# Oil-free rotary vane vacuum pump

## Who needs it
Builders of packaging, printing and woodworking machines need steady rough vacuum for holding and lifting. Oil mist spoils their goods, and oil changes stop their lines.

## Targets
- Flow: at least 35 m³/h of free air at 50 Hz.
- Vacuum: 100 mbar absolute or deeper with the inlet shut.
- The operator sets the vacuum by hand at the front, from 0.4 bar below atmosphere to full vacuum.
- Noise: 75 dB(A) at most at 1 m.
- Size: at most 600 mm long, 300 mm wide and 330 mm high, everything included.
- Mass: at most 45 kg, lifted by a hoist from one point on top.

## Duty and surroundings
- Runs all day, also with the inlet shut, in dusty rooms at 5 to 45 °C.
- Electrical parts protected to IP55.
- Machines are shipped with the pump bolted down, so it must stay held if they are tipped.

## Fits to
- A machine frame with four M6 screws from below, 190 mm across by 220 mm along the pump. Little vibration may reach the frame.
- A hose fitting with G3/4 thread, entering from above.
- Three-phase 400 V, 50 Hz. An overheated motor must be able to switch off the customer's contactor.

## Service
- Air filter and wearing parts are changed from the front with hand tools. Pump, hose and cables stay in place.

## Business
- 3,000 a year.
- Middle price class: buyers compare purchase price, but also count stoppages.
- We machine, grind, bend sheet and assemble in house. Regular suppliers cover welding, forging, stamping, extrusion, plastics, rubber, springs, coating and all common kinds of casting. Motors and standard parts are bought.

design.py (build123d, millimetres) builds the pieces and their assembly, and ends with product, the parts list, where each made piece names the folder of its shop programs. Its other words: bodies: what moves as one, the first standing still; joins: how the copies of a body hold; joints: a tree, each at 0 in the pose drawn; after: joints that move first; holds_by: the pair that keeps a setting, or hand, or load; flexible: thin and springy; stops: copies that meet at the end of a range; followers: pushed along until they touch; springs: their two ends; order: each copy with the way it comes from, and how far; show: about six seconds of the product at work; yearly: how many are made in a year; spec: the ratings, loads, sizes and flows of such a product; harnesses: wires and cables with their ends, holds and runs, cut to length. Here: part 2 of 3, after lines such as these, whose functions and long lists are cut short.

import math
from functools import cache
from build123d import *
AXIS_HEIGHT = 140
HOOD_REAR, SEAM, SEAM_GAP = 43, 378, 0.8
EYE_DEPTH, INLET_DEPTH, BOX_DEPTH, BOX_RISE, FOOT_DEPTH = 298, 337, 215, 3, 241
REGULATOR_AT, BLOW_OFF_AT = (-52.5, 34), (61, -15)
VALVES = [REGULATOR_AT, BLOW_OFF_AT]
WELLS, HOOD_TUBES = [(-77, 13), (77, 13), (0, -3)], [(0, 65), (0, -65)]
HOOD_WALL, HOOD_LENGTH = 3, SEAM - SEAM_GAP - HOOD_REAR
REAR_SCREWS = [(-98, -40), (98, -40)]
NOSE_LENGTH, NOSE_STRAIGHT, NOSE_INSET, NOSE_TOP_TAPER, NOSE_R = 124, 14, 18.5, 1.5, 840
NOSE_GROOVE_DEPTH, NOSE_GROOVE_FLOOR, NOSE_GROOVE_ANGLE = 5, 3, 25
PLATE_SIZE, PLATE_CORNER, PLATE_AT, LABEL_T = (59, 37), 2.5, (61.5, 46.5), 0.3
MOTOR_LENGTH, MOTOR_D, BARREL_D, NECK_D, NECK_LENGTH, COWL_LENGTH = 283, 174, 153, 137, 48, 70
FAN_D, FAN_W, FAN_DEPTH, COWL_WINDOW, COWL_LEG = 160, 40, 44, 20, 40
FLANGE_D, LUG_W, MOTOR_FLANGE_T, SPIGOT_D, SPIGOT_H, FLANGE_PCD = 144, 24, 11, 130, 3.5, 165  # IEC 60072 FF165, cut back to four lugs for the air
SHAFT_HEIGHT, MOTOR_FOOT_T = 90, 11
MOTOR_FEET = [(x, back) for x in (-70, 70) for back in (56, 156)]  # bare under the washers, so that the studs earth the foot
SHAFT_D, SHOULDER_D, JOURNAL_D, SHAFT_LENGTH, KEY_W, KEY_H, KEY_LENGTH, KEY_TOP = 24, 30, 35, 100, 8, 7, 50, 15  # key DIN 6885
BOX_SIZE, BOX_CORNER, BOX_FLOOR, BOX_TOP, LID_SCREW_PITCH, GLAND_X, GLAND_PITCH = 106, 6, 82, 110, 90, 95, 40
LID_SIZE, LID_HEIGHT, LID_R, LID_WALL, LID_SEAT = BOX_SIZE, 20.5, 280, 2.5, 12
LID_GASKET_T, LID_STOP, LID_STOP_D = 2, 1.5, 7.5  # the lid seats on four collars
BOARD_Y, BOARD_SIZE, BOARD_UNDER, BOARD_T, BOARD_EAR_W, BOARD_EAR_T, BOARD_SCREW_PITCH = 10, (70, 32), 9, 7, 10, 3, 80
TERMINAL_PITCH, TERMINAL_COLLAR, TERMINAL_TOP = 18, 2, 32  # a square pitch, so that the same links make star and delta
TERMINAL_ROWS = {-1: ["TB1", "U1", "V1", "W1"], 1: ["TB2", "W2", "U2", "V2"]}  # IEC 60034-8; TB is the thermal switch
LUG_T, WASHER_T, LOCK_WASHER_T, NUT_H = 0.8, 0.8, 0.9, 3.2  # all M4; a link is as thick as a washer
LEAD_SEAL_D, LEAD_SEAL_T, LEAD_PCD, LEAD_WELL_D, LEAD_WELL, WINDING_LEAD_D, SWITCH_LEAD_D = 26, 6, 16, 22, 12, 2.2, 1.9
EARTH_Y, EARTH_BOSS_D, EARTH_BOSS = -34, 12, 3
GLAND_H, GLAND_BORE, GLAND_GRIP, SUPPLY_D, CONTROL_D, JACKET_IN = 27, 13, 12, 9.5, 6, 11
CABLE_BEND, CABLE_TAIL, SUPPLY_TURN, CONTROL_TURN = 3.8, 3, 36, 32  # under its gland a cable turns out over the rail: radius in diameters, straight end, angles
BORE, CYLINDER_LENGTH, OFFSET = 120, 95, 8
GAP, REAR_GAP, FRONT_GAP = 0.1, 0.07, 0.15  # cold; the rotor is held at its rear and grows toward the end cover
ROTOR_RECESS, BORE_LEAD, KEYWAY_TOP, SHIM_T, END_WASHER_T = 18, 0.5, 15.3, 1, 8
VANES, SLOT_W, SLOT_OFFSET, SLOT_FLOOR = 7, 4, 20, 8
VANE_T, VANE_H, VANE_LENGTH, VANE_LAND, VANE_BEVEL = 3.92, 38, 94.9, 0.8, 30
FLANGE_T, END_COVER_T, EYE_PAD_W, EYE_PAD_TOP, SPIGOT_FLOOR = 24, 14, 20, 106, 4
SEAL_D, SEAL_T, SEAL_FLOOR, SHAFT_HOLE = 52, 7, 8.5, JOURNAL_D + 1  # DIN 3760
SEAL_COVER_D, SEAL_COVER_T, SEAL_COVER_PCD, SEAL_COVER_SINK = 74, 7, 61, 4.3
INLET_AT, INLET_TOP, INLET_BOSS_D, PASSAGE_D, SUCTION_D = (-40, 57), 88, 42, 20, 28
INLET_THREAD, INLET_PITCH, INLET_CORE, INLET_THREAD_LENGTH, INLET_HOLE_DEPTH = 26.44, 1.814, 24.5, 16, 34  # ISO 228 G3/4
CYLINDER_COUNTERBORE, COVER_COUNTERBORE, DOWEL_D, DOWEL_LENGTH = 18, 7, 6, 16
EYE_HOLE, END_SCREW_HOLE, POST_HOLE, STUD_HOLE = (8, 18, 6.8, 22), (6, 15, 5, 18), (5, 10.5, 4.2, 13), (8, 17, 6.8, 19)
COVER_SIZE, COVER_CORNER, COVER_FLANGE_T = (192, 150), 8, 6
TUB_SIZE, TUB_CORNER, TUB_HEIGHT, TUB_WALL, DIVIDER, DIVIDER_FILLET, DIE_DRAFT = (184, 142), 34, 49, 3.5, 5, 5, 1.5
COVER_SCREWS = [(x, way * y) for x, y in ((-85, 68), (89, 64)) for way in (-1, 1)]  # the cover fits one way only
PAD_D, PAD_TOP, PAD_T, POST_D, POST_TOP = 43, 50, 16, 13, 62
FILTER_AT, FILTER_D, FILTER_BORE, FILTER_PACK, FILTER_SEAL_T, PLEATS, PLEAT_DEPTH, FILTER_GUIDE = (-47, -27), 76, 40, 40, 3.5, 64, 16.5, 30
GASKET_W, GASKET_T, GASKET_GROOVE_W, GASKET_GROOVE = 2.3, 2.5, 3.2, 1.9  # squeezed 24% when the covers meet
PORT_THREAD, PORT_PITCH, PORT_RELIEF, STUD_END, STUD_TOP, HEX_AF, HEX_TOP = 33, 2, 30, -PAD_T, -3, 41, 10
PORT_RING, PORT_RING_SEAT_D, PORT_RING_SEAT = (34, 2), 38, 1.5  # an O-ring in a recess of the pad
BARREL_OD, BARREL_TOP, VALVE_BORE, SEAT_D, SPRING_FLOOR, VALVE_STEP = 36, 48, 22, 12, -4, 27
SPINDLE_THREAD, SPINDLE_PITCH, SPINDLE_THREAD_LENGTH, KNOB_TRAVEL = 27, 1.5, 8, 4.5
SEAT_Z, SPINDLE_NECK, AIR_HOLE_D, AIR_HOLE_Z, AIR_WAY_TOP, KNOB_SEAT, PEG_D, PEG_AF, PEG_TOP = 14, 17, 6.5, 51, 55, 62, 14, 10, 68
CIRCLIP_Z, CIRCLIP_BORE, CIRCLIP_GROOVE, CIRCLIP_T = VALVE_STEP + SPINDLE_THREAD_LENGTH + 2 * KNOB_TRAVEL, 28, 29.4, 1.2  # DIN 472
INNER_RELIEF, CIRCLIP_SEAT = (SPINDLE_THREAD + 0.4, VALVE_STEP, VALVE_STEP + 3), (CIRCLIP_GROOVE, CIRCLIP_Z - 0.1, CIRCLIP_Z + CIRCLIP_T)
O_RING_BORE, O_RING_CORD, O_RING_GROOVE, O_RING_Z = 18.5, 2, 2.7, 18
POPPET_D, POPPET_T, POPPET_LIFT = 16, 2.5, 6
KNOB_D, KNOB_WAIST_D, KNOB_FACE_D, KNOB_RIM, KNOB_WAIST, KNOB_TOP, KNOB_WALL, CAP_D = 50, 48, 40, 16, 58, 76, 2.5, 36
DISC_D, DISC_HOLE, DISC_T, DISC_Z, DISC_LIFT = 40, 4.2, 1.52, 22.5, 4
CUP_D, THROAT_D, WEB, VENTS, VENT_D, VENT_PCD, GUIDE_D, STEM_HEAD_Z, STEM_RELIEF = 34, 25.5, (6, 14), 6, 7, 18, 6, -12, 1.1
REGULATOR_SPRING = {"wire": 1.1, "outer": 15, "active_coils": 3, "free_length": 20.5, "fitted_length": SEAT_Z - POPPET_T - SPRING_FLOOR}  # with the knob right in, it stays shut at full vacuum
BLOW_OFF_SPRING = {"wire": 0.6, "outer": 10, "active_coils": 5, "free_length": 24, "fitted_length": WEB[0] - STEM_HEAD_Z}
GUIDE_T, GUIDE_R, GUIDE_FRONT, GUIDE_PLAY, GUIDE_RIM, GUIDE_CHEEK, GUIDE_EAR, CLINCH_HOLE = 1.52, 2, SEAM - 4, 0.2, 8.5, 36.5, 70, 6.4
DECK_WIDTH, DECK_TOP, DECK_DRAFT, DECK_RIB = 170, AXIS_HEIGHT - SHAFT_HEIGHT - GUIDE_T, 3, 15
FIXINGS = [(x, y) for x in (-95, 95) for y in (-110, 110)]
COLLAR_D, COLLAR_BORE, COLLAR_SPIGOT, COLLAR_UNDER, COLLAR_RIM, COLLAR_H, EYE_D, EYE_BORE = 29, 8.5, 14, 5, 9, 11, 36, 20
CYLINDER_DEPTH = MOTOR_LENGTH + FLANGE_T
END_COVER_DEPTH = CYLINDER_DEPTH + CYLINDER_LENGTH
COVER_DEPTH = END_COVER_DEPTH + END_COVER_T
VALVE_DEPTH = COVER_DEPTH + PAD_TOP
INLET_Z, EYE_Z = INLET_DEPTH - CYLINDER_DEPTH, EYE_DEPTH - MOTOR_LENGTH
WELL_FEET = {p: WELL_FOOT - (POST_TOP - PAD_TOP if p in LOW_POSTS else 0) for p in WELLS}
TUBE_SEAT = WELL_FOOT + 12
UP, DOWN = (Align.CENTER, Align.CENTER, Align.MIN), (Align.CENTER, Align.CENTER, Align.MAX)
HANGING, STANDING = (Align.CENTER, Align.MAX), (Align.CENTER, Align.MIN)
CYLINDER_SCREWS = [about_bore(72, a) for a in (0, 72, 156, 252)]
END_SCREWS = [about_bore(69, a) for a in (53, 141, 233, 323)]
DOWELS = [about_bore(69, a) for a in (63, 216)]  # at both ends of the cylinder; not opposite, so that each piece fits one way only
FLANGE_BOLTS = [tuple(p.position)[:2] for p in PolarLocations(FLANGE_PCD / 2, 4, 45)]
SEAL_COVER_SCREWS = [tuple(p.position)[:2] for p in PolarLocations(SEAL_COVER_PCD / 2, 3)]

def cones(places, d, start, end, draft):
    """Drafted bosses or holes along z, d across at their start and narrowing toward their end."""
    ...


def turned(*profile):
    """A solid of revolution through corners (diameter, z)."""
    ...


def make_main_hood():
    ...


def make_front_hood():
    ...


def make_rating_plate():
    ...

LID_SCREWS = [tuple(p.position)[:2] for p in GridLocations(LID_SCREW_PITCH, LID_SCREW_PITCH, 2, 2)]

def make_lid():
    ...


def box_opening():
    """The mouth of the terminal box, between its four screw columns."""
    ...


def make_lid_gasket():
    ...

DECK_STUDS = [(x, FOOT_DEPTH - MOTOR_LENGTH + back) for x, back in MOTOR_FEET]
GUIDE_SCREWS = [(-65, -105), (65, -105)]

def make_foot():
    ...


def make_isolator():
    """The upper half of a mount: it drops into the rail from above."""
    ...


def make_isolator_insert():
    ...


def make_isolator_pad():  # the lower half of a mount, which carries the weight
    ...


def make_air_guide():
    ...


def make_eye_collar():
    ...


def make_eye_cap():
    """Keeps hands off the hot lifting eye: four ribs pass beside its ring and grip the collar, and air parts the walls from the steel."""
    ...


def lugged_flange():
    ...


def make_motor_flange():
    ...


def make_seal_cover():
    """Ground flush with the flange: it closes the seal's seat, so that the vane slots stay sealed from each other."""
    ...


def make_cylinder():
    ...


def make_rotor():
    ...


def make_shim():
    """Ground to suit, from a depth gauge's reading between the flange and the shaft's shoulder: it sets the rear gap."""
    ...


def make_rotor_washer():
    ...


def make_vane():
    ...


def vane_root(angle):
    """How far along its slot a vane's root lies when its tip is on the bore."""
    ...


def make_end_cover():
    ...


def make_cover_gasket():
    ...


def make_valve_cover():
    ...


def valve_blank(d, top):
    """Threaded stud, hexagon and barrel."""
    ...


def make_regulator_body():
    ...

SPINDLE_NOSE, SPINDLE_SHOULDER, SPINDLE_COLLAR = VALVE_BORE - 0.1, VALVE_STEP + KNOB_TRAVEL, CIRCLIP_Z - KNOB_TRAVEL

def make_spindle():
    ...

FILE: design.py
def make_poppet():
    """Its face lies on z = 0; four wings guide it in the bore, centre the spring and end the lift on the bore's floor."""
    wings = SEAT_Z - SPRING_FLOOR - POPPET_LIFT
    with BuildPart() as poppet:
        with BuildSketch():
            with PolarLocations(0, 2, angular_range=180):
                Rectangle(VALVE_BORE, 2.4)
            Circle(VALVE_BORE / 2 - 0.15, mode=Mode.INTERSECT)
        extrude(amount=wings, taper=0.6)
        add(cones([(0, 0)], POPPET_D + 0.6, wings + 1, POPPET_T, 3), mode=Mode.SUBTRACT)
        add(cones([(0, 0)], POPPET_D + 0.5, 0, POPPET_T, 1))
    return poppet.part


def knob_skin():
    well, recess = PEG_TOP + 2.5, KNOB_TOP - LABEL_T
    with BuildPart() as skin:
        add(turned((0, KNOB_RIM), (KNOB_D, KNOB_RIM), (KNOB_WAIST_D, KNOB_WAIST), (KNOB_FACE_D, KNOB_TOP), (0, KNOB_TOP)))
        fillet(skin.edges().sort_by(Axis.Z)[-1], 1.5)
        add(turned((0, PEG_TOP), (4.4, PEG_TOP), (4.5, well), (8, well), (8.3, recess), (CAP_D + 0.4, recess), (CAP_D + 0.5, KNOB_TOP), (0, KNOB_TOP)), mode=Mode.SUBTRACT)
    return skin.part


def knob_room():
    wall, roof = 2 * KNOB_WALL, KNOB_TOP - LABEL_T - KNOB_WALL
    with BuildPart() as room:
        add(turned((0, KNOB_RIM), (KNOB_D - wall, KNOB_RIM), (KNOB_WAIST_D - wall, KNOB_WAIST - 0.3), (KNOB_FACE_D - wall + 1.2, roof),
                   (PEG_D + 4.6, roof), (PEG_D + 4.2, KNOB_SEAT), (0, KNOB_SEAT)))
        with BuildSketch(Plane.XY.offset(KNOB_SEAT)):  # socket for the spindle's flats
            Circle(PEG_D / 2 + 0.15)
            Rectangle(2 * PEG_D, PEG_AF + 0.25, mode=Mode.INTERSECT)
        extrude(amount=PEG_TOP - KNOB_SEAT, taper=0.6)
    return room.part


def make_knob():
    with BuildPart() as knob:
        add(knob_skin())
        add(knob_room(), mode=Mode.SUBTRACT)
    return knob.part


def make_knob_cap():
    """Covers the knob's screw."""
    with BuildPart() as cap:
        Cylinder(CAP_D / 2, LABEL_T, align=UP)
    return cap.part


def make_blow_off_body():
    with BuildPart() as body:
        add(valve_blank(DISC_D, DISC_Z))
        add(turned((0, STUD_END), (THROAT_D, STUD_END), (THROAT_D, WEB[0]), (GUIDE_D, WEB[0]), (GUIDE_D, WEB[1]), (CUP_D, WEB[1]), (CUP_D, DISC_Z), (0, DISC_Z)), mode=Mode.SUBTRACT)
        with PolarLocations(VENT_PCD / 2, VENTS):
            Hole(VENT_D / 2)
    return body.part


STEM_PROFILE = [(3, DISC_Z + 5.5), (4, DISC_Z + 5), (4, DISC_Z), (GUIDE_D - 0.08, DISC_Z), (GUIDE_D - 0.08, WEB[0] - DISC_LIFT),
                (8, WEB[0] - DISC_LIFT), (8, STEM_HEAD_Z), (11.5, STEM_HEAD_Z), (11.5, STEM_HEAD_Z - 2)]


def make_blow_off_stem():
    with BuildPart() as stem:
        add(turned((0, STEM_PROFILE[0][1]), *STEM_PROFILE, (0, STEM_PROFILE[-1][1])))
        with Locations((0, 0, DISC_Z)):
            add(make_ring(3, 5, STEM_RELIEF), mode=Mode.SUBTRACT)  # thread relief
    return stem.part


def make_blow_off_disc():
    return make_ring(DISC_HOLE, DISC_D, DISC_T)


def make_spring(sizes):
    return make_ring(sizes["outer"] - 2 * sizes["wire"], sizes["outer"], sizes["fitted_length"])


# Bought parts
def make_ring(bore, d, thickness):
    with BuildPart() as ring:
        Cylinder(d / 2, thickness, align=UP)
        Hole(bore / 2)
    return ring.part


def make_cap_screw(d, length):
    with BuildPart() as screw:
        Cylinder({4: 7, 5: 8.5, 6: 10, 8: 13}[d] / 2, d, align=UP)
        chamfer(screw.edges().sort_by(Axis.Z)[-1], d / 10)
        Cylinder(d / 2, length, align=DOWN)
        with BuildSketch(Plane.XY.offset(d)):
            RegularPolygon({4: 3, 5: 4, 6: 5, 8: 6}[d] / 2, 6, major_radius=False)
        extrude(amount=-0.55 * d, mode=Mode.SUBTRACT)
    return screw.part


def make_pan_screw(d, length):
    head, height = {4: (8, 3.1), 5: (9.5, 3.7)}[d]
    with BuildPart() as screw:
        Cylinder(head / 2, height, align=UP)
        fillet(screw.edges().sort_by(Axis.Z)[-1], 0.55 * height)
        Cylinder(d / 2, length, align=DOWN)
        with Locations((0, 0, height)), PolarLocations(0, 2, angular_range=180):
            Box(d, d / 5, height / 2, align=DOWN, mode=Mode.SUBTRACT)
    return screw.part


def make_hexagon(d, across, height, length=0):
    """A hexagon bolt, or without a length a nut."""
    with BuildPart() as piece:
        with BuildSketch():
            RegularPolygon(across / 2, 6, major_radius=False)
        extrude(amount=height)
        if length:
            Cylinder(d / 2, length, align=DOWN)
        else:
            Hole(d / 2)
    return piece.part


def make_pin(d, length, align=UP):
    with BuildPart() as pin:
        Cylinder(d / 2, length, align=align)
        chamfer(pin.edges().filter_by(GeomType.CIRCLE), 0.6)
    return pin.part


def make_eye_nut():
    with BuildPart() as eye:
        add(turned((0, 0), (EYE_BORE, 0), (EYE_BORE, 4), (EYE_BORE - 6, 8.5), (0, 8.5)))
        with Locations((0, 0, EYE_D / 2 + 0.2)):
            Torus((EYE_D + EYE_BORE) / 4, (EYE_D - EYE_BORE) / 4, rotation=(90, 0, 0))
        Hole(8 / 2, 12)
    return eye.part


def make_o_ring(bore, cord):
    with BuildPart() as ring:
        Torus((bore + cord) / 2, cord / 2)
    return ring.part


def make_spring_washer():
    with BuildPart() as washer:
        add(make_ring(4.6, 7.6, LOCK_WASHER_T))
        with Locations(Location((3, 0, LOCK_WASHER_T / 2), (30, 0, 0))):
            Box(3, 0.3, 3, mode=Mode.SUBTRACT)
    return washer.part


def make_clinch_nut():
    return turned((5, -0.9), (CLINCH_HOLE, -0.9), (CLINCH_HOLE, 0), (8.7, 0), (8.7, 2), (5, 2))


def make_circlip():
    with BuildPart() as clip:
        with BuildSketch():
            Circle(CIRCLIP_GROOVE / 2)
            with Locations((0, -0.6)):
                Circle(12.4, mode=Mode.SUBTRACT)
            with Locations((-4.7, -11), (4.7, -11)):
                Circle(2.2)
                Circle(1, mode=Mode.SUBTRACT)
            Rectangle(5.4, CIRCLIP_GROOVE, align=HANGING, mode=Mode.SUBTRACT)
        extrude(amount=CIRCLIP_T)
    return clip.part


def make_shaft_seal():
    return turned((SEAL_D, 0), (SEAL_D, SEAL_T), (JOURNAL_D + 2, SEAL_T), (JOURNAL_D - 0.2, 2), (JOURNAL_D - 0.2, 1), (JOURNAL_D + 3, 1),
                  (JOURNAL_D + 5, SEAL_T - 2), (SEAL_D - 4, SEAL_T - 2), (SEAL_D - 4, 0))


def make_filter_pack():  # a cartridge bought to size
    with BuildPart() as pack:
        with BuildSketch():
            Polygon(*[Vector(FILTER_D / 2 - PLEAT_DEPTH * (k % 2), 0).rotate(Axis.Z, 180 / PLEATS * k) for k in range(2 * PLEATS)], align=None)
            Circle(FILTER_BORE / 2 + 0.5, mode=Mode.SUBTRACT)
        extrude(amount=FILTER_PACK)
    return pack.part


def make_gland(cable_d):
    """Tightened, so that its seal grips the cable's jacket."""
    with BuildPart() as gland:
        add(make_hexagon(20, 25, 6.5, 8))
        add(turned((0, 6.5), (24, 6.5), (24, 21), (17, GLAND_H), (0, GLAND_H)))
        Hole(cable_d / 2)
        with Locations((0, 0, GLAND_H - GLAND_GRIP)):
            Cylinder(GLAND_BORE / 2, GLAND_H, align=DOWN, mode=Mode.SUBTRACT)
    return gland.part


BOX_PLANE = Plane((0, BOX_RISE, BOX_DEPTH - MOTOR_LENGTH), x_dir=(0, 0, 1), z_dir=(-1, 0, 0))
GLANDS = [(x, -BOX_SIZE / 2, GLAND_X) for x in (-GLAND_PITCH / 2, GLAND_PITCH / 2)]
CONTROL_GLAND, SUPPLY_GLAND = GLANDS
EARTH_AT = (0, EARTH_Y, BOX_FLOOR + EARTH_BOSS)
BOARD_SCREWS = [(way * BOARD_SCREW_PITCH / 2, BOARD_Y) for way in (-1, 1)]
BOX_THREADS = [EARTH_AT, *[(*p, BOX_TOP) for p in LID_SCREWS], *[(*p, BOX_FLOOR + BOARD_UNDER) for p in BOARD_SCREWS]]
TERMINALS = {name: ((k - 1.5) * TERMINAL_PITCH, BOARD_Y + way * TERMINAL_PITCH / 2) for way, row in TERMINAL_ROWS.items() for k, name in enumerate(row)}
LEAD_HOLES = {name: tuple(Vector(0, BOARD_Y) + Vector(-LEAD_PCD / 2, 0).rotate(Axis.Z, -way * 45 * (k + 0.5)))[:2] for way, row in TERMINAL_ROWS.items() for k, name in enumerate(row)}
LOWER_SEAT = BOARD_UNDER + BOARD_T + TERMINAL_COLLAR  # the motor's own lugs lie under a nut of their own
UPPER_SEAT = LOWER_SEAT + LUG_T + WASHER_T + NUT_H  # on that nut lie the links and the cables' lugs
LINKS, LINK_PACKING = ["W2", "U2", "W2"], ["V2", "W2"]  # in star, layer by layer: where each link starts, and the washer that levels the next
CLAMPED = {"W2": 3 * WASHER_T, "U2": 3 * WASHER_T, "V2": 2 * WASHER_T, **dict.fromkeys(["U1", "V1", "W1", "TB1", "TB2"], LUG_T)}
KEY_AT = Pos(KEY_TOP - KEY_H, 0, SHAFT_LENGTH - 35) * Rot(0, 90, 0)


def make_motor_housing():
    with BuildPart() as housing:
        with BuildSketch(Plane.XY.offset(-NECK_LENGTH)):
            Circle(BARREL_D / 2)
            with PolarLocations(MOTOR_D / 2 - 8, 36, 5):
                Rectangle(16, 3)
        extrude(amount=NECK_LENGTH + COWL_LENGTH - MOTOR_LENGTH)
        Cylinder(NECK_D / 2, NECK_LENGTH, align=DOWN)
        extrude(lugged_flange(), -MOTOR_FLANGE_T)
        Cylinder(SPIGOT_D / 2, SPIGOT_H, align=UP)
        with Locations(*FLANGE_BOLTS):
            Hole(12 / 2, MOTOR_FLANGE_T)
        with Locations((0, -SHAFT_HEIGHT, -106)):  # feet
            with GridLocations(127, 0, 2, 1):
                Box(38, MOTOR_FOOT_T, 126, align=(Align.CENTER, Align.MIN, Align.CENTER))
            with GridLocations(102, 0, 2, 1):
                Box(12, 45, 112, align=(Align.CENTER, Align.MIN, Align.CENTER))
        with Locations(*[(x, -SHAFT_HEIGHT, -back) for x, back in MOTOR_FEET]):
            Cylinder(10 / 2, 2 * MOTOR_FOOT_T, rotation=(90, 0, 0), mode=Mode.SUBTRACT)
        with Locations(BOX_PLANE):  # terminal box
            with Locations((0, 0, BOX_FLOOR - 4)):
                Box(70, 80, 22, align=DOWN)
            with Locations(*[(*p, BOX_TOP) for p in LID_SCREWS]):
                Cylinder(LID_STOP_D / 2, LID_STOP, align=DOWN)
        with BuildSketch(BOX_PLANE.offset(BOX_FLOOR - 4)):
            RectangleRounded(BOX_SIZE, BOX_SIZE, BOX_CORNER)
        extrude(amount=BOX_TOP - LID_STOP - BOX_FLOOR + 4)
        with BuildSketch(BOX_PLANE.offset(BOX_TOP)):
            add(box_opening())
        extrude(amount=BOX_FLOOR - BOX_TOP, mode=Mode.SUBTRACT)
        with Locations(BOX_PLANE.offset(BOX_FLOOR)):
            with Locations(*BOARD_SCREWS):  # the board bridges the leads on two posts
                Cylinder(BOARD_EAR_W / 2, BOARD_UNDER, align=UP)
            with Locations((0, EARTH_Y)):  # spot-faced and free of paint
                Cylinder(EARTH_BOSS_D / 2, EARTH_BOSS, align=UP)
            with Locations((0, BOARD_Y)):  # the leads' way from the stator, with the seat of their seal
                CounterBoreHole(LEAD_WELL_D / 2, LEAD_SEAL_D / 2, LEAD_SEAL_T, LEAD_WELL)
        with Locations(BOX_PLANE):
            with Locations(*BOX_THREADS):
                Hole(4 / 2, 12)
            with Locations(*GLANDS):
                Cylinder(20 / 2, 14, rotation=(90, 0, 0), mode=Mode.SUBTRACT)
        Hole(JOURNAL_D / 2 + 0.05)
    return housing.part


def make_terminal_board():
    """Eight studs: three are linked in star, three take the supply, and two lead the thermal switch to the contactor."""
    with BuildPart() as board:
        with BuildSketch(), Locations((0, BOARD_Y)):
            RectangleRounded(*BOARD_SIZE, 4)
        extrude(amount=BOARD_T)
        fillet(board.edges().group_by(Axis.Z)[0], 2)  # the leads pass round this edge
        with BuildSketch(), Locations((0, BOARD_Y)):
            SlotCenterToCenter(BOARD_SCREW_PITCH, BOARD_EAR_W)
        extrude(amount=BOARD_EAR_T)
        with Locations(*BOARD_SCREWS):
            Hole(4.5 / 2)
        with Locations(*[(*p, BOARD_T + TERMINAL_COLLAR) for p in TERMINALS.values()]):
            add(make_terminal_stud(), mode=Mode.SUBTRACT)
    return board.part


def make_terminal_stud():
    """M4 on a collar, whose face is z = 0; its hexagon head is moulded into the board."""
    with BuildPart() as stud:
        add(make_hexagon(4, 7, TERMINAL_COLLAR + BOARD_T / 2, TERMINAL_TOP - LOWER_SEAT), rotation=(180, 0, 0))
        Cylinder(9 / 2, TERMINAL_COLLAR, align=DOWN)
    return stud.part


def make_terminal_link():
    with BuildPart() as link:
        with BuildSketch(), Locations((TERMINAL_PITCH / 2, 0)):
            SlotCenterToCenter(TERMINAL_PITCH, 9)
        extrude(amount=WASHER_T)
        with Locations((0, 0), (TERMINAL_PITCH, 0)):
            Hole(4.3 / 2)
    return link.part


def make_lead_seal():
    """Grips each lead, keeps it off the casting and shuts the stator off from the box."""
    with BuildPart() as seal:
        with Locations((0, BOARD_Y)):
            Cylinder(LEAD_SEAL_D / 2, LEAD_SEAL_T, align=DOWN)
        for name, place in LEAD_HOLES.items():
            with Locations(place):
                Hole((SWITCH_LEAD_D if name.startswith("TB") else WINDING_LEAD_D) / 2)
    return seal.part


def make_motor_cowl():
    with BuildPart() as cowl:
        Cylinder(MOTOR_D / 2, COWL_LENGTH, align=UP)
        fillet(cowl.edges().sort_by(Axis.Z)[0], 22)
        offset(amount=-2, openings=cowl.faces().sort_by(Axis.Z)[-1])
        with BuildSketch():  # grille
            for radius in range(20, 61, 10):
                add(Circle(radius + 4, mode=Mode.PRIVATE) - Circle(radius - 4, mode=Mode.PRIVATE))
            with PolarLocations(0, 3):
                Rectangle(MOTOR_D, 4, mode=Mode.SUBTRACT)
        extrude(amount=3, mode=Mode.SUBTRACT)
        with Locations((0, 0, COWL_LENGTH)), GridLocations(MOTOR_D + COWL_LEG, MOTOR_D + COWL_LEG, 2, 2):  # windows, through which the fan blows into the hood
            Box(MOTOR_D, MOTOR_D, 2 * COWL_WINDOW, mode=Mode.SUBTRACT)
    return cowl.part


def make_key():
    with BuildPart() as key:
        with BuildSketch():
            SlotOverall(KEY_LENGTH, KEY_W)
        extrude(amount=KEY_H)
    return key.part


def make_motor_shaft():
    shoulder = FLANGE_T + REAR_GAP - SHIM_T
    with BuildPart() as shaft:
        add(turned((0, 20 - MOTOR_LENGTH), (JOURNAL_D, 20 - MOTOR_LENGTH), (JOURNAL_D, shoulder - 7), (SHOULDER_D, shoulder),  # a cone leads the seal's lip on
                   (SHAFT_D, shoulder), (SHAFT_D, SHAFT_LENGTH - 1), (SHAFT_D - 2, SHAFT_LENGTH), (0, SHAFT_LENGTH)))
        with Locations(KEY_AT):
            add(make_key(), mode=Mode.SUBTRACT)
        with Locations((0, 0, SHAFT_LENGTH)):
            Hole(8 / 2, 19)
        with Locations((0, 0, FAN_DEPTH - MOTOR_LENGTH)), PolarLocations(FAN_D / 4, 7):  # fan
            Box(FAN_D / 2, 3, FAN_W)
    return shaft.part


def on_axis(depth, place=(0, 0)):
    """A place beside the shaft's axis, with z forward."""
    return Pos(place[0], -depth, AXIS_HEIGHT + place[1]) * Rot(90, 0, 0)


def point(depth, place=(0, 0)):
    return list(on_axis(depth, place).position)


VANE_ANGLES = [360 / VANES * k for k in range(VANES)]

if __name__ == "__main__":
    over, foot_at, eye_at = Rot(180, 0, 0), Pos(0, -FOOT_DEPTH), Pos(0, -EYE_DEPTH, AXIS_HEIGHT + EYE_PAD_TOP)
    box_at = on_axis(MOTOR_LENGTH) * BOX_PLANE.location
    box_floor, earth_at = box_at * Pos(0, 0, BOX_FLOOR), box_at * Pos(*EARTH_AT) * Pos(0, 0, LUG_T)
    lower_seats = [box_floor * Pos(*p, LOWER_SEAT + LUG_T) for p in TERMINALS.values()]
    upper_seats = [box_floor * Pos(*TERMINALS[name], UPPER_SEAT + stack) for name, stack in CLAMPED.items()]
    regulator, blow_off = [on_axis(VALVE_DEPTH, p) for p in VALVES]
    washer_depth = END_COVER_DEPTH - FRONT_GAP - ROTOR_RECESS
    nut_seat = DECK_TOP + GUIDE_T + MOTOR_FOOT_T
    filter_depth = COVER_DEPTH + (TUB_HEIGHT - TUB_WALL - FILTER_PACK) / 2
    assembly = Compound(children=[
        foot_at * make_foot(),  # Foot-1
        *[foot_at * Pos(*p) * make_isolator() for p in FIXINGS],  # Isolator
        *[foot_at * Pos(*p) * make_isolator_insert() for p in FIXINGS],  # Isolator insert
        *[foot_at * Pos(*p) * make_isolator_pad() for p in FIXINGS],  # Isolator pad
        foot_at * Pos(0, 0, DECK_TOP) * make_air_guide(),  # Air guide-1
        *[foot_at * Pos(*p, DECK_TOP + GUIDE_T) * make_pan_screw(5, 10) for p in GUIDE_SCREWS],  # Guide screw
        *[on_axis(HOOD_REAR + HOOD_WALL + GUIDE_T, p) * make_clinch_nut() for p in REAR_SCREWS],  # Clinch nut
        *[foot_at * Pos(*p, nut_seat + 13) * make_pin(8, 40, DOWN) for p in DECK_STUDS],  # Foot stud
        *[foot_at * Pos(*p, nut_seat) * make_ring(8.4, 16, 1.6) for p in DECK_STUDS],  # Foot washer
        *[foot_at * Pos(*p, nut_seat + 1.6) * Rot(0, 0, 30) * make_hexagon(8, 13, 9.2) for p in DECK_STUDS],  # Foot nut
        on_axis(MOTOR_LENGTH) * make_motor_housing(),  # Motor-1
        on_axis(MOTOR_LENGTH) * make_motor_shaft(),  # Motor shaft-1
        on_axis(MOTOR_LENGTH) * KEY_AT * make_key(),  # Key-1
        on_axis(0) * make_motor_cowl(),  # Motor cowl-1
        box_floor * make_lead_seal(),  # Motor lead seal-1
        box_floor * Pos(0, 0, BOARD_UNDER) * make_terminal_board(),  # Motor terminal board-1
        *[box_floor * Pos(*p, LOWER_SEAT) * make_terminal_stud() for p in TERMINALS.values()],  # Motor terminal stud
        *[box_floor * Pos(*p, BOARD_UNDER + BOARD_EAR_T) * make_cap_screw(4, 10) for p in BOARD_SCREWS],  # Board screw
        *[box_floor * Pos(*TERMINALS[name], UPPER_SEAT + k * WASHER_T) * make_terminal_link() for k, name in enumerate(LINKS)],  # Terminal link
        *[box_floor * Pos(*TERMINALS[name], UPPER_SEAT + k * WASHER_T) * make_ring(4.3, 9, WASHER_T) for k, name in enumerate(LINK_PACKING)],  # Link washer
        *[seat * make_ring(4.3, 9, WASHER_T) for seat in lower_seats],  # Lower terminal washer
        *[seat * Pos(0, 0, WASHER_T) * make_hexagon(4, 7, NUT_H) for seat in lower_seats],  # Lower terminal nut
        *[seat * make_ring(4.3, 9, WASHER_T) for seat in upper_seats],  # Upper terminal washer
        *[seat * Pos(0, 0, WASHER_T) * make_spring_washer() for seat in upper_seats],  # Terminal lock washer
        *[seat * Pos(0, 0, WASHER_T + LOCK_WASHER_T) * make_hexagon(4, 7, NUT_H) for seat in upper_seats],  # Upper terminal nut
        earth_at * make_ring(4.3, 9, WASHER_T),  # Earth washer-1
        earth_at * Pos(0, 0, WASHER_T) * make_spring_washer(),  # Earth lock washer-1
        earth_at * Pos(0, 0, WASHER_T + LOCK_WASHER_T) * make_pan_screw(4, 10),  # Earth screw-1
        box_at * Pos(*SUPPLY_GLAND) * Rot(90, 0, 0) * make_gland(SUPPLY_D),  # Cable gland-1
        box_at * Pos(*CONTROL_GLAND) * Rot(90, 0, 0) * make_gland(CONTROL_D),  # Control cable gland-1
        box_at * Pos(0, 0, BOX_TOP - LID_STOP) * make_lid_gasket(),  # Lid gasket-1
        box_at * Pos(0, 0, BOX_TOP) * make_lid(),  # Terminal lid-1
        *[box_at * Pos(*p, BOX_TOP + LID_SEAT) * make_pan_screw(4, 20) for p in LID_SCREWS],  # Lid screw
        on_axis(MOTOR_LENGTH) * make_motor_flange(),  # Motor flange-1
        on_axis(MOTOR_LENGTH + SEAL_FLOOR) * make_shaft_seal(),  # Shaft seal-1
        on_axis(CYLINDER_DEPTH - SEAL_COVER_T) * make_seal_cover(),  # Seal cover-1
        *[on_axis(CYLINDER_DEPTH - SEAL_COVER_SINK, p) * make_cap_screw(4, 8) for p in SEAL_COVER_SCREWS],  # Seal cover screw
        *[on_axis(MOTOR_LENGTH - MOTOR_FLANGE_T - 2, p) * make_ring(10.5, 20, 2) for p in FLANGE_BOLTS],  # Flange washer
        *[on_axis(MOTOR_LENGTH - MOTOR_FLANGE_T - 2, p) * over * make_hexagon(10, 16, 6.4, 25) for p in FLANGE_BOLTS],  # Flange bolt
        on_axis(CYLINDER_DEPTH + REAR_GAP - SHIM_T) * make_shim(),  # Shim-1
        on_axis(CYLINDER_DEPTH + REAR_GAP) * make_rotor(),  # Rotor-1
        on_axis(washer_depth) * make_rotor_washer(),  # Rotor washer-1
        on_axis(washer_depth + END_WASHER_T) * make_cap_screw(8, 25),  # Rotor screw-1
        *[on_axis(CYLINDER_DEPTH + (CYLINDER_LENGTH - VANE_LENGTH) / 2) * Rot(0, 0, a) * Pos(vane_root(a), -SLOT_OFFSET) * make_vane() for a in VANE_ANGLES],  # Vane
        on_axis(CYLINDER_DEPTH) * make_cylinder(),  # Cylinder-1
        *[on_axis(depth - DOWEL_LENGTH / 2, p) * make_pin(DOWEL_D, DOWEL_LENGTH) for depth in (END_COVER_DEPTH, CYLINDER_DEPTH) for p in DOWELS],  # Dowel
        *[on_axis(END_COVER_DEPTH - CYLINDER_COUNTERBORE, p) * make_cap_screw(8, 90) for p in CYLINDER_SCREWS],  # Cylinder screw
        on_axis(END_COVER_DEPTH) * make_end_cover(),  # End cover-1
        *[on_axis(END_COVER_DEPTH + END_COVER_T - COVER_COUNTERBORE, p) * make_cap_screw(6, 20) for p in END_SCREWS],  # End cover screw
        on_axis(COVER_DEPTH - GASKET_GROOVE) * make_cover_gasket(),  # Cover gasket-1
        on_axis(filter_depth, FILTER_AT) * make_filter_pack(),  # Filter-1
        *[on_axis(filter_depth + z, FILTER_AT) * make_ring(FILTER_BORE, FILTER_D, FILTER_SEAL_T) for z in (-FILTER_SEAL_T, FILTER_PACK)],  # Filter end seal
        on_axis(COVER_DEPTH) * make_valve_cover(),  # Valve cover-1
        *[on_axis(COVER_DEPTH + COVER_FLANGE_T, p) * make_cap_screw(6, 16) for p in COVER_SCREWS],  # Valve cover screw
        *[at * Pos(0, 0, -PORT_RING_SEAT / 2) * make_o_ring(*PORT_RING) for at in (regulator, blow_off)],  # Sealing ring
        regulator * make_regulator_body(),  # Regulator body-1
        regulator * Pos(0, 0, SPRING_FLOOR) * make_spring(REGULATOR_SPRING),  # Regulator spring-1
        regulator * Pos(0, 0, SEAT_Z) * over * make_poppet(),  # Poppet-1
        regulator * make_spindle(),  # Spindle-1
        regulator * Pos(0, 0, O_RING_Z) * make_o_ring(O_RING_BORE, O_RING_CORD),  # O-ring-1
        regulator * Pos(0, 0, CIRCLIP_Z) * make_circlip(),  # Circlip-1
        regulator * make_knob(),  # Knob-1
        regulator * Pos(0, 0, PEG_TOP + 2.5) * make_cap_screw(4, 10),  # Knob screw-1
        regulator * Pos(0, 0, KNOB_TOP - LABEL_T) * make_knob_cap(),  # Knob cap-1
        blow_off * make_blow_off_body(),  # Blow-off body-1
        blow_off * make_blow_off_stem(),  # Blow-off stem-1
        blow_off * Pos(0, 0, STEM_HEAD_Z) * make_spring(BLOW_OFF_SPRING),  # Blow-off spring-1
        blow_off * Pos(0, 0, DISC_Z) * make_blow_off_disc(),  # Blow-off disc-1
        blow_off * Pos(0, 0, DISC_Z + DISC_T) * make_hexagon(4, 7, 3.2),  # Disc nut-1
        on_axis(HOOD_REAR) * make_main_hood(),  # Main hood-1
        *[on_axis(HOOD_REAR - 1, p) * make_ring(5.3, 10, 1) for p in REAR_SCREWS],  # Rear washer
        *[on_axis(HOOD_REAR - 1, p) * over * make_pan_screw(5, 10) for p in REAR_SCREWS],  # Rear screw
        eye_at * Pos(0, 0, COLLAR_H + 8) * make_pin(8, 35, DOWN),  # Eye stud-1
        eye_at * Pos(0, 0, COLLAR_UNDER - 2) * make_ring(COLLAR_SPIGOT, COLLAR_D, 2),  # Eye pad-1
        eye_at * make_eye_collar(),  # Eye collar-1
        eye_at * Pos(0, 0, COLLAR_H) * make_eye_nut(),  # Lifting eye-1
        eye_at * make_eye_cap(),  # Eye cap-1
        on_axis(SEAM) * make_front_hood(),  # Front hood-1
        *[on_axis(SEAM + foot + HOOD_WALL, p) * make_ring(5.3, 10, 1) for p, foot in WELL_FEET.items()],  # Well washer
        *[on_axis(SEAM + foot + HOOD_WALL + 1, p) * make_cap_screw(5, 12) for p, foot in WELL_FEET.items()],  # Well screw
        *[on_axis(SEAM + TUBE_SEAT, p) * make_cap_screw(5, 20) for p in HOOD_TUBES],  # Front screw
        on_axis(SEAM + NOSE_LENGTH - NOSE_GROOVE_DEPTH, PLATE_AT) * make_rating_plate(),  # Rating plate-1
    ])

FRONT, REAR, ABOVE, BELOW, LEFT = [0, -1, 0], [0, 1, 0], [0, 0, 1], [0, 0, -1], [-1, 0, 0]
BLUE, KNOB_ANGLE = "#46588f", 360 * KNOB_TRAVEL / SPINDLE_PITCH
MOTOR = "induction pump motor, frame 90 B35, lugged flange of run-out class R, shaft 24 x 100, fixed front bearing 6207, 1.3 kW, 1430 rpm, 230/400 V, IP55, thermal switch 150 C"

LOCK_WASHER = "spring lock washer M4, DIN 127 B, 4.1 x 7.6 x 0.9"


def made(name, material, finish, **more):
    return {name: {"folder": name.lower().replace(" ", "_").replace("-", "_"), "material": material, "finish": finish, **more}}


def bought(name, material, finish, grams, *threads):
    return {"bought": name, "material": material, "finish": finish, "grams": grams, "threads": list(threads)}


def thread(male, d, pitch, start, end):
    return {"male": male, "d": d, "pitch": pitch, "from": list(start), "to": list(end)}


def box_thread(d, pitch, start, way):
    return thread(False, d, pitch, BOX_PLANE.from_local_coords(start), BOX_PLANE.from_local_coords(Vector(start) + Vector(way)))


def box_point(x, y, height):
    return point(BOX_DEPTH + x, (-BOX_FLOOR - height, BOX_RISE + y))


def copies(name, count):
    return [f"{name}-{k + 1}" for k in range(count)]


def put(what, way=None, travel=30):
    return {"put": [what] if isinstance(what, str) else what, **({"from": way, "travel": travel} if way else {})}


def upper_nuts(*studs):
    """The steps that clamp the links or lugs on these studs."""
    numbers = [list(CLAMPED).index(stud) + 1 for stud in studs]
    return [put([f"{name}-{k}" for k in numbers], LEFT) for name in ("Upper terminal washer", "Terminal lock washer", "Upper terminal nut")]


# Wiring. Each tinned ring lug is crimped on once its wire is threaded.
MOTOR_AMPS, COIL_AMPS = 3.3, 1  # a phase at 400 V and 60 Hz; the contactor's coil
MOTOR_LEADS = {  # stud: net, wire, amps, free length
    "U1": ("L1", "0.75 mm2 brown", MOTOR_AMPS, 48), "V1": ("L2", "0.75 mm2 black", MOTOR_AMPS, 48), "W1": ("L3", "0.75 mm2 grey", MOTOR_AMPS, 57),
    "U2": ("STAR", "0.75 mm2 red", MOTOR_AMPS, 48), "V2": ("STAR", "0.75 mm2 orange", MOTOR_AMPS, 57), "W2": ("STAR", "0.75 mm2 violet", MOTOR_AMPS, 48),
    "TB1": ("TB1", "0.5 mm2 white", COIL_AMPS, 57), "TB2": ("TB2", "0.5 mm2 white", COIL_AMPS, 57)}
SUPPLY_CORES = {  # stud: net, colour, amps, the way its lug points in degrees, free length, where it is led
    "U1": ("L1", "brown", MOTOR_AMPS, -60, 48, [(5, -25, 26)]),
    "V1": ("L2", "black", MOTOR_AMPS, -75, 40, [(16, -24, 26)]),
    "W1": ("L3", "grey", MOTOR_AMPS, -90, 39, [(27, -24, 26)]),
    "PE": ("PE", "green-yellow", 0, 0, 84, [(27, -33, 18), (38, -24, 17), (41, -25, 7), (33, -35, 4)])}  # the longest, so that it is the last to tear off
CONTROL_CORES = {
    "TB1": ("TB1", "brown", COIL_AMPS, -90, 39, [(-26, -24, 27)]),
    "TB2": ("TB2", "blue", COIL_AMPS, -130, 64, [(-37, 0, 27), (-34, -22, 24)])}


def lug_end(on, place, height, angle):
    way = [0, -math.cos(math.radians(angle)), math.sin(math.radians(angle))]
    return {"on": on, "by": "ring M4", "at": box_point(*place, height), "out": way, "row": LEFT, "fitted_in_place": True}


def stud_end(name, height, angle):
    return lug_end(f"Motor terminal stud-{list(TERMINALS).index(name) + 1}", TERMINALS[name], height, angle)


def motor_leads():
    """They rise through the seal, spread under the board and loop round its edge, with slack to lift each lug over its stud."""
    ends, holds, runs, wires = {}, {}, [], []
    for name, (net, wire, amps, length) in MOTOR_LEADS.items():
        x, y = TERMINALS[name]
        way = math.copysign(1, y - BOARD_Y)
        ends[f"stator {name}"] = {"on": "Motor-1", "by": "lead", "at": box_point(*LEAD_HOLES[name], -LEAD_WELL), "out": LEFT}
        ends[name] = stud_end(name, LOWER_SEAT, 90 * way)
        holds[f"seal {name}"] = {"by": "Motor lead seal-1", "at": box_point(*LEAD_HOLES[name], -LEAD_SEAL_T / 2), "along": LEFT}
        runs.append([f"stator {name}", LEAD_WELL - LEAD_SEAL_T / 2, f"seal {name}", length, box_point(0.8 * x, y + way * 9, 5), box_point(x, y + way * 21, 12), name])
        wires.append([net, f"stator {name}.1", f"{name}.1", f"{wire} silicone 600 V", amps])
    return {"ends": ends, "holds": holds, "runs": runs, "wires": wires}

def site_cable(kind, core, d, cores, gland, place, degrees):
    """The installer's cable: it comes in under the hood, its gland grips the jacket, and its cores go on to the studs."""
    x, y, height = Vector(place) - (0, 0, BOX_FLOOR)
    radius, turn = CABLE_BEND * d, math.radians(degrees)
    inward = Vector(math.sin(turn), 0, math.cos(turn))
    bend_end = Vector(box_point(x, y - GLAND_H - radius * math.sin(turn), height + radius * (1 - math.cos(turn))))
    ends = {"site": {"by": "open", "at": list(bend_end - inward * CABLE_TAIL), "out": list(inward)},
            "jacket": {"by": "strip", "at": box_point(x, y + JACKET_IN, height), "along": ABOVE}}
    holds = {"gland": {"by": gland, "at": box_point(x, y - GLAND_H + GLAND_GRIP / 2, height), "along": ABOVE}}
    runs = [["site", CABLE_TAIL + radius * turn + GLAND_GRIP / 2, "gland", GLAND_H - GLAND_GRIP / 2 + JACKET_IN, "jacket"]]
    wires, cable = [], {"kind": kind, "d": d, "from": "site", "to": "jacket", "cores": []}
    for pin, (stud, (net, colour, amps, angle, length, points)) in enumerate(cores.items(), 1):
        ends[stud] = lug_end("Motor-1", (0, EARTH_Y), EARTH_BOSS, angle) if net == "PE" else stud_end(stud, UPPER_SEAT, angle)
        runs.append(["jacket", length, *[box_point(*p) for p in points], stud])
        wires.append([net, f"jacket.{pin}", f"{stud}.1", f"{core} {colour}", amps])
        cable["cores"].append([net, str(pin), str(pin), colour, amps])
    return {"ends": ends, "holds": holds, "runs": runs, "wires": wires, "cables": [cable]}


INLET_MOUTH = point(INLET_DEPTH, (INLET_AT[0], INLET_TOP - 5))
STUD_THREAD = thread(True, PORT_THREAD, PORT_PITCH, (0, 0, STUD_END), (0, 0, STUD_TOP))
product = {
    "name": "Oil-free rotary vane vacuum pump",
    "yearly": 3000,
    "pieces": {
        **made("Main hood", "PA6-GF30", f"{BLUE} plastic"),
        **made("Front hood", "PA6-GF30", f"{BLUE} plastic"),
        **made("Rating plate", "PET", "white plastic"),
        **made("Terminal lid", "PA6-GF30 V0", f"{BLUE} plastic"),
        **made("Lid gasket", "rubber EPDM", "black rubber"),
        **made("Foot", "aluminium A380", f"{BLUE} paint"),
        **made("Isolator", "rubber NR", "black rubber"),
        **made("Isolator insert", "free-cutting steel 11SMnPb30", "zinc steel"),
        **made("Isolator pad", "rubber NR", "black rubber"),
        **made("Air guide", "aluminium 5052-H32", f"{BLUE} paint"),
        **made("Eye collar", "free-cutting steel 11SMnPb30", "zinc steel"),
        **made("Eye cap", "rubber VMQ", "black rubber"),
        **made("Motor flange", "cast iron", "cast iron", threads=[thread(False, 8, 1.25, (0, EYE_PAD_TOP, EYE_Z), (0, EYE_PAD_TOP - EYE_HOLE[1], EYE_Z))]),
        **made("Cylinder", "cast iron", "cast iron", threads=[thread(False, INLET_THREAD, INLET_PITCH, (INLET_AT[0], INLET_TOP, INLET_Z), (INLET_AT[0], INLET_TOP - INLET_THREAD_LENGTH, INLET_Z))]),
        **made("Seal cover", "cast iron", "cast iron"),
        **made("Rotor", "cast iron", "cast iron"),
        **made("Shim", "stainless steel 304", "stainless steel"),
        **made("Rotor washer", "free-cutting steel 11SMnPb30", "blackened steel"),
        **made("Vane", "graphite", "graphite"),
        **made("End cover", "cast iron", "cast iron"),
        **made("Cover gasket", "rubber FKM", "black rubber"),
        **made("Valve cover", "aluminium A380", "aluminium", threads=[thread(False, PORT_THREAD, PORT_PITCH, (*p, PAD_TOP), (*p, PAD_TOP - PAD_T)) for p in VALVES]),
        **made("Regulator body", "aluminium 6061-T6", "black anodised aluminium", threads=[STUD_THREAD, thread(False, SPINDLE_THREAD, SPINDLE_PITCH, (0, 0, CIRCLIP_Z), (0, 0, INNER_RELIEF[2]))]),
        **made("Spindle", "brass C360", "brass", threads=[thread(True, SPINDLE_THREAD, SPINDLE_PITCH, (0, 0, SPINDLE_SHOULDER), (0, 0, SPINDLE_SHOULDER + SPINDLE_THREAD_LENGTH))]),
        **made("Poppet", "PBT-GF30", "black plastic"),
        **made("Regulator spring", "stainless steel 304", "stainless steel"),
        **made("Knob", "PA6-GF30", "#35343a plastic"),
        **made("Knob cap", "PET", "#e8402f plastic"),
        **made("Blow-off body", "aluminium 6061-T6", "black anodised aluminium", threads=[STUD_THREAD]),
        **made("Blow-off stem", "stainless steel 303", "stainless steel"),
        **made("Blow-off disc", "stainless steel 304", "stainless steel"),
        **made("Blow-off spring", "stainless steel 304", "stainless steel"),
        "Motor": bought(MOTOR, "aluminium", f"{BLUE} paint", 12900, *[box_thread(4, 0.7, p, (0, 0, -12)) for p in BOX_THREADS], *[box_thread(20, 1.5, p, (0, 6, 0)) for p in GLANDS]),
        "Motor shaft": bought(MOTOR, "steel C45", "steel", 2400, thread(False, 8, 1.25, (0, 0, SHAFT_LENGTH), (0, 0, SHAFT_LENGTH - 19))),
        "Motor cowl": bought(MOTOR, "mild steel", f"{BLUE} paint", 350),
        "Motor terminal board": bought(MOTOR, "bakelite", "brown plastic", 50),
        "Motor terminal stud": bought(MOTOR, "brass", "brass", 3.5, thread(True, 4, 0.7, (0, 0, 0), (0, 0, TERMINAL_TOP - LOWER_SEAT))),
        "Motor lead seal": bought(MOTOR, "silicone", "black rubber", 3.5),
        "Board screw": bought(MOTOR, "zinc steel", "zinc steel", 1.7, thread(True, 4, 0.7, (0, 0, 0), (0, 0, -10))),  # the motor comes with its board screwed in, and with its links
        "Terminal link": bought(MOTOR, "brass", "brass", 1.3),
        **{name: bought(f"cable gland M20 x 1.5, {takes}, nylon, IP68", "PA6", "black plastic", 12, thread(True, 20, 1.5, (0, 0, 0), (0, 0, -8)))
           for name, takes in (("Cable gland", "cable 7 to 13 mm"), ("Control cable gland", "reducing seal, cable 5 to 9 mm"))},
        **{name: bought(LOCK_WASHER, "zinc steel", "zinc steel", 0.2) for name in ("Earth lock washer", "Terminal lock washer")},
        **{name: {"bought": size, "material": "brass", "finish": "brass"} for name, size in {
            "Lower terminal washer": "ISO7089 M4", "Upper terminal washer": "ISO7089 M4", "Link washer": "ISO7089 M4", "Lower terminal nut": "ISO4032 M4", "Upper terminal nut": "ISO4032 M4"}.items()},
        "Filter": bought("pleated paper air filter cartridge 76 x 40 x 47, 10 micron, 0.085 m2", "filter paper", "#e8dcb0 plastic", 35),
        "Filter end seal": bought("pleated paper air filter cartridge 76 x 40 x 47, 10 micron, 0.085 m2", "silicone", "black rubber", 13),
        "Shaft seal": bought("dry-running rotary shaft seal 35 x 52 x 7, FKM with PTFE lip", "rubber FKM", "black rubber", 16),
        "Key": bought("parallel key DIN6885 A 8 x 7 x 50, steel C45", "steel C45", "steel", 21),
        "Sealing ring": {"bought": "ORING 34x2", "material": "rubber FKM"},
        "Circlip": {**bought("bore circlip DIN 472 28 x 1.2, groove 29.4 x 1.3", "spring steel", "blackened spring steel", 1.8), "flexible": True},
        "Lifting eye": bought("eye nut DIN582 M8, 140 kg, zinc-plated", "forged steel C15E", "zinc steel", 45, thread(False, 8, 1.25, (0, 0, 0), (0, 0, 8.5))),
        "Eye pad": bought("rubber washer 14 x 29 x 2, EPDM", "rubber EPDM", "black rubber", 1.5),
        "O-ring": {"bought": "ORING 18.5x2", "material": "rubber FKM"},
        **{name: {"bought": size, "finish": "zinc steel"} for name, size in {
            "Foot stud": "ROD M8x40", "Foot washer": "ISO7089 M8", "Foot nut": "ISO7040 M8", "Flange bolt": "ISO4017 M10x25", "Flange washer": "ISO7089 M10",
            "Seal cover screw": "ISO4762 M4x8", "Rotor screw": "ISO4762 M8x25", "Cylinder screw": "ISO4762 M8x90", "Dowel": "ISO2338 6x16", "End cover screw": "ISO4762 M6x20",
            "Valve cover screw": "ISO4762 M6x16", "Knob screw": "ISO4762 M4x10", "Disc nut": "ISO4032 M4", "Lid screw": "ISO7045 M4x20", "Earth screw": "ISO7045 M4x10",
            "Earth washer": "ISO7089 M4", "Guide screw": "ISO7045 M5x10", "Clinch nut": "CLINCH M5", "Rear washer": "ISO7089 M5", "Rear screw": "ISO7045 M5x10", "Well washer": "ISO7089 M5",
            "Well screw": "ISO4762 M5x12", "Front screw": "ISO4762 M5x20", "Eye stud": "ROD M8x35"}.items()},
    },
    "bodies": {
        "frame": ["Foot-1"],
        "rotor": ["Motor shaft-1", "Key-1", "Shim-1", "Rotor-1", "Rotor washer-1", "Rotor screw-1"],
        **{vane.lower(): [vane] for vane in copies("Vane", VANES)},
        "knob": ["Spindle-1", "O-ring-1", "Knob-1", "Knob screw-1", "Knob cap-1"],
        "poppet": ["Poppet-1"],
        "disc": ["Blow-off stem-1", "Blow-off disc-1", "Disc nut-1"],
    },
    "joins": [
        *[[rubber, insert, "overmould"] for rubber, insert in zip(copies("Isolator", 4), copies("Isolator insert", 4))],
        ["Shaft seal-1", "Motor flange-1", "press"],
        ["Eye cap-1", "Eye collar-1", "press"],  # pulled off by hand for the hoist
    ["Filter end seal-2", "Valve cover-1", "press"],  # pushed onto the ribs, then squeezed endwise between the two covers
        *[[dowel, seat, "press"] for dowel, seat in zip(copies("Dowel", 4), 2 * ["Cylinder-1"] + 2 * ["Motor flange-1"])],
        *[[pad, insert, "press"] for pad, insert in zip(copies("Isolator pad", 4), copies("Isolator insert", 4))],
        *[[nut, "Air guide-1", "press"] for nut in copies("Clinch nut", 2)],
        ["Rotor screw-1", "Motor shaft-1", "glue"], ["Disc nut-1", "Blow-off stem-1", "glue"], ["Eye stud-1", "Motor flange-1", "glue"],  # thread locker for 180 C
        ["Knob cap-1", "Knob-1", "glue"], ["Rating plate-1", "Front hood-1", "glue"],
    ],
    "joints": [
        {"name": "rotor", "type": "hinge", "on": "frame", "moves": "rotor", "at": point(MOTOR_LENGTH), "axis": FRONT},
        *[{"name": vane.lower(), "type": "slide", "on": "rotor", "moves": vane.lower(), "axis": [math.cos(math.radians(a)), 0, math.sin(math.radians(a))],
           "at": point(CYLINDER_DEPTH + CYLINDER_LENGTH / 2, tuple(Vector(VANE_H, -SLOT_OFFSET).rotate(Axis.Z, a))),
           "range": [SLOT_FLOOR - vane_root(a), max(map(vane_root, range(360))) + 0.5 - vane_root(a)]} for vane, a in zip(copies("Vane", VANES), VANE_ANGLES)],
        {"name": "knob", "type": "screw", "on": "frame", "moves": "knob", "at": point(VALVE_DEPTH + SPINDLE_SHOULDER, REGULATOR_AT), "axis": FRONT,
         "pitch": SPINDLE_PITCH, "range": [-KNOB_ANGLE, KNOB_ANGLE], "holds_by": ["O-ring-1", "Regulator body-1"]},
        {"name": "poppet", "type": "slide", "on": "knob", "moves": "poppet", "at": point(VALVE_DEPTH + SEAT_Z, REGULATOR_AT), "axis": REAR, "range": [0, POPPET_LIFT], "holds_by": "load"},
        {"name": "disc", "type": "slide", "on": "frame", "moves": "disc", "at": point(VALVE_DEPTH + WEB[1], BLOW_OFF_AT), "axis": FRONT, "range": [0, DISC_LIFT], "holds_by": "load"},
    ],
    "followers": [{"joint": vane.lower(), "between": [vane, "Cylinder-1"], "toward": 1} for vane in copies("Vane", VANES)],  # thrown out by rotation, not by a spring or weight
    "stops": [
        {"joint": "knob", "at": -KNOB_ANGLE, "between": ["Spindle-1", "Regulator body-1"]}, {"joint": "knob", "at": KNOB_ANGLE, "between": ["Spindle-1", "Circlip-1"]},
        {"joint": "poppet", "at": 0, "between": ["Poppet-1", "Spindle-1"]}, {"joint": "poppet", "at": POPPET_LIFT, "between": ["Poppet-1", "Regulator body-1"]},
        {"joint": "disc", "at": 0, "between": ["Blow-off disc-1", "Blow-off body-1"]}, {"joint": "disc", "at": DISC_LIFT, "between": ["Blow-off stem-1", "Blow-off body-1"]},
    ],
    "springs": [
        {"copy": "Regulator spring-1", "from": ["frame", point(VALVE_DEPTH + SPRING_FLOOR, REGULATOR_AT)], "to": ["poppet", point(VALVE_DEPTH + SEAT_Z - POPPET_T, REGULATOR_AT)]},
        {"copy": "Blow-off spring-1", "from": ["disc", point(VALVE_DEPTH + STEM_HEAD_Z, BLOW_OFF_AT)], "to": ["frame", point(VALVE_DEPTH + WEB[0], BLOW_OFF_AT)]},
    ],
    "harnesses": [
        {"name": "Motor leads", "after": "Motor-1", **motor_leads()},
        {"name": "Supply", "after": "Lifting eye-1", **site_cable("4x1.5 PUR cable H07BQ-F 750 V", "1.5 mm2 flex 750 V", SUPPLY_D, SUPPLY_CORES, "Cable gland-1", SUPPLY_GLAND, SUPPLY_TURN)},
        {"name": "Control", "after": "Upper terminal nut-6", **site_cable("2x0.75 PUR cable H05BQ-F 500 V", "0.75 mm2 flex 500 V", CONTROL_D, CONTROL_CORES, "Control cable gland-1", CONTROL_GLAND, CONTROL_TURN)},
    ],
    "order": [
        put("Foot-1"),
        *[step for k in range(1, 5) for step in ({"group": f"isolator {k}", "steps": [put(f"Isolator insert-{k}"), put(f"Isolator-{k}", ABOVE)]}, put(f"@isolator {k}", ABOVE))],  # the rubber is moulded onto its insert
        put(copies("Isolator pad", 4), BELOW), put(copies("Foot stud", 4), ABOVE),
        {"group": "guide", "steps": [put("Air guide-1"), put(copies("Clinch nut", 2), FRONT, 10)]},
        put("@guide", ABOVE, 40), put(copies("Guide screw", 2), ABOVE),
        {"group": "flange", "steps": [put("Motor flange-1"), put("Shaft seal-1", FRONT), put("Seal cover-1", FRONT), put(copies("Seal cover screw", 3), FRONT), put("Eye stud-1", ABOVE), put(copies("Dowel", 4)[2:], FRONT)]},
        {"group": "drive", "steps": [
            put(["Motor-1", "Motor shaft-1", "Motor cowl-1", "Motor lead seal-1", "Motor terminal board-1", *copies("Motor terminal stud", 8), *copies("Board screw", 2)]),
            put(copies("Lower terminal washer", 8), LEFT), put(copies("Lower terminal nut", 8), LEFT),
            *[put([f"Terminal link-{k}", f"Link washer-{k}"], LEFT) for k in (1, 2)], put("Terminal link-3", LEFT), *upper_nuts("W2", "U2", "V2"),
            put("@flange", FRONT, 120),
            *[{"put": [f"Flange {what}-{k + 1}"], "path": [[0, 26, 0], [0, 0, 80] if y > 0 else [2 * x, 0, -25]]} for k, (x, y) in enumerate(FLANGE_BOLTS) for what in ("washer", "bolt")]]},
        put("@drive", ABOVE, 100),
        *[{"put": [f"Foot {what}-{k + 1}"], "path": [[0, 0, lift], [x, 0, 0]]} for k, (x, _) in enumerate(DECK_STUDS) for what, lift in (("washer", 13.5), ("nut", 12))],
        put("Shim-1", FRONT, 100), put("Key-1", [1, 0, 0]), put("Rotor-1", FRONT, 100), put("Rotor washer-1", FRONT), put("Rotor screw-1", FRONT, 40),
        put("Cylinder-1", FRONT, 110), put(copies("Cylinder screw", 4), FRONT, 120), put(copies("Dowel", 2), FRONT),
        put(copies("Vane", VANES), FRONT, 110), put("End cover-1", FRONT), put(copies("End cover screw", 4), FRONT, 40), put("Cover gasket-1", FRONT),
        {"group": "cover", "steps": [put("Valve cover-1"), put(["Filter-1", "Filter end seal-1", "Filter end seal-2"], REAR, 60)]},
        put("@cover", FRONT), put(copies("Valve cover screw", 4), FRONT, 80), put(copies("Sealing ring", 2), FRONT),
        {"group": "spindle", "steps": [put("Spindle-1"), put("O-ring-1", REAR)]},
        {"group": "regulator", "steps": [put("Regulator body-1"), put("Regulator spring-1", FRONT, 60), put("Poppet-1", FRONT, 60), put("@spindle", FRONT, 60), put("Circlip-1", FRONT)]},
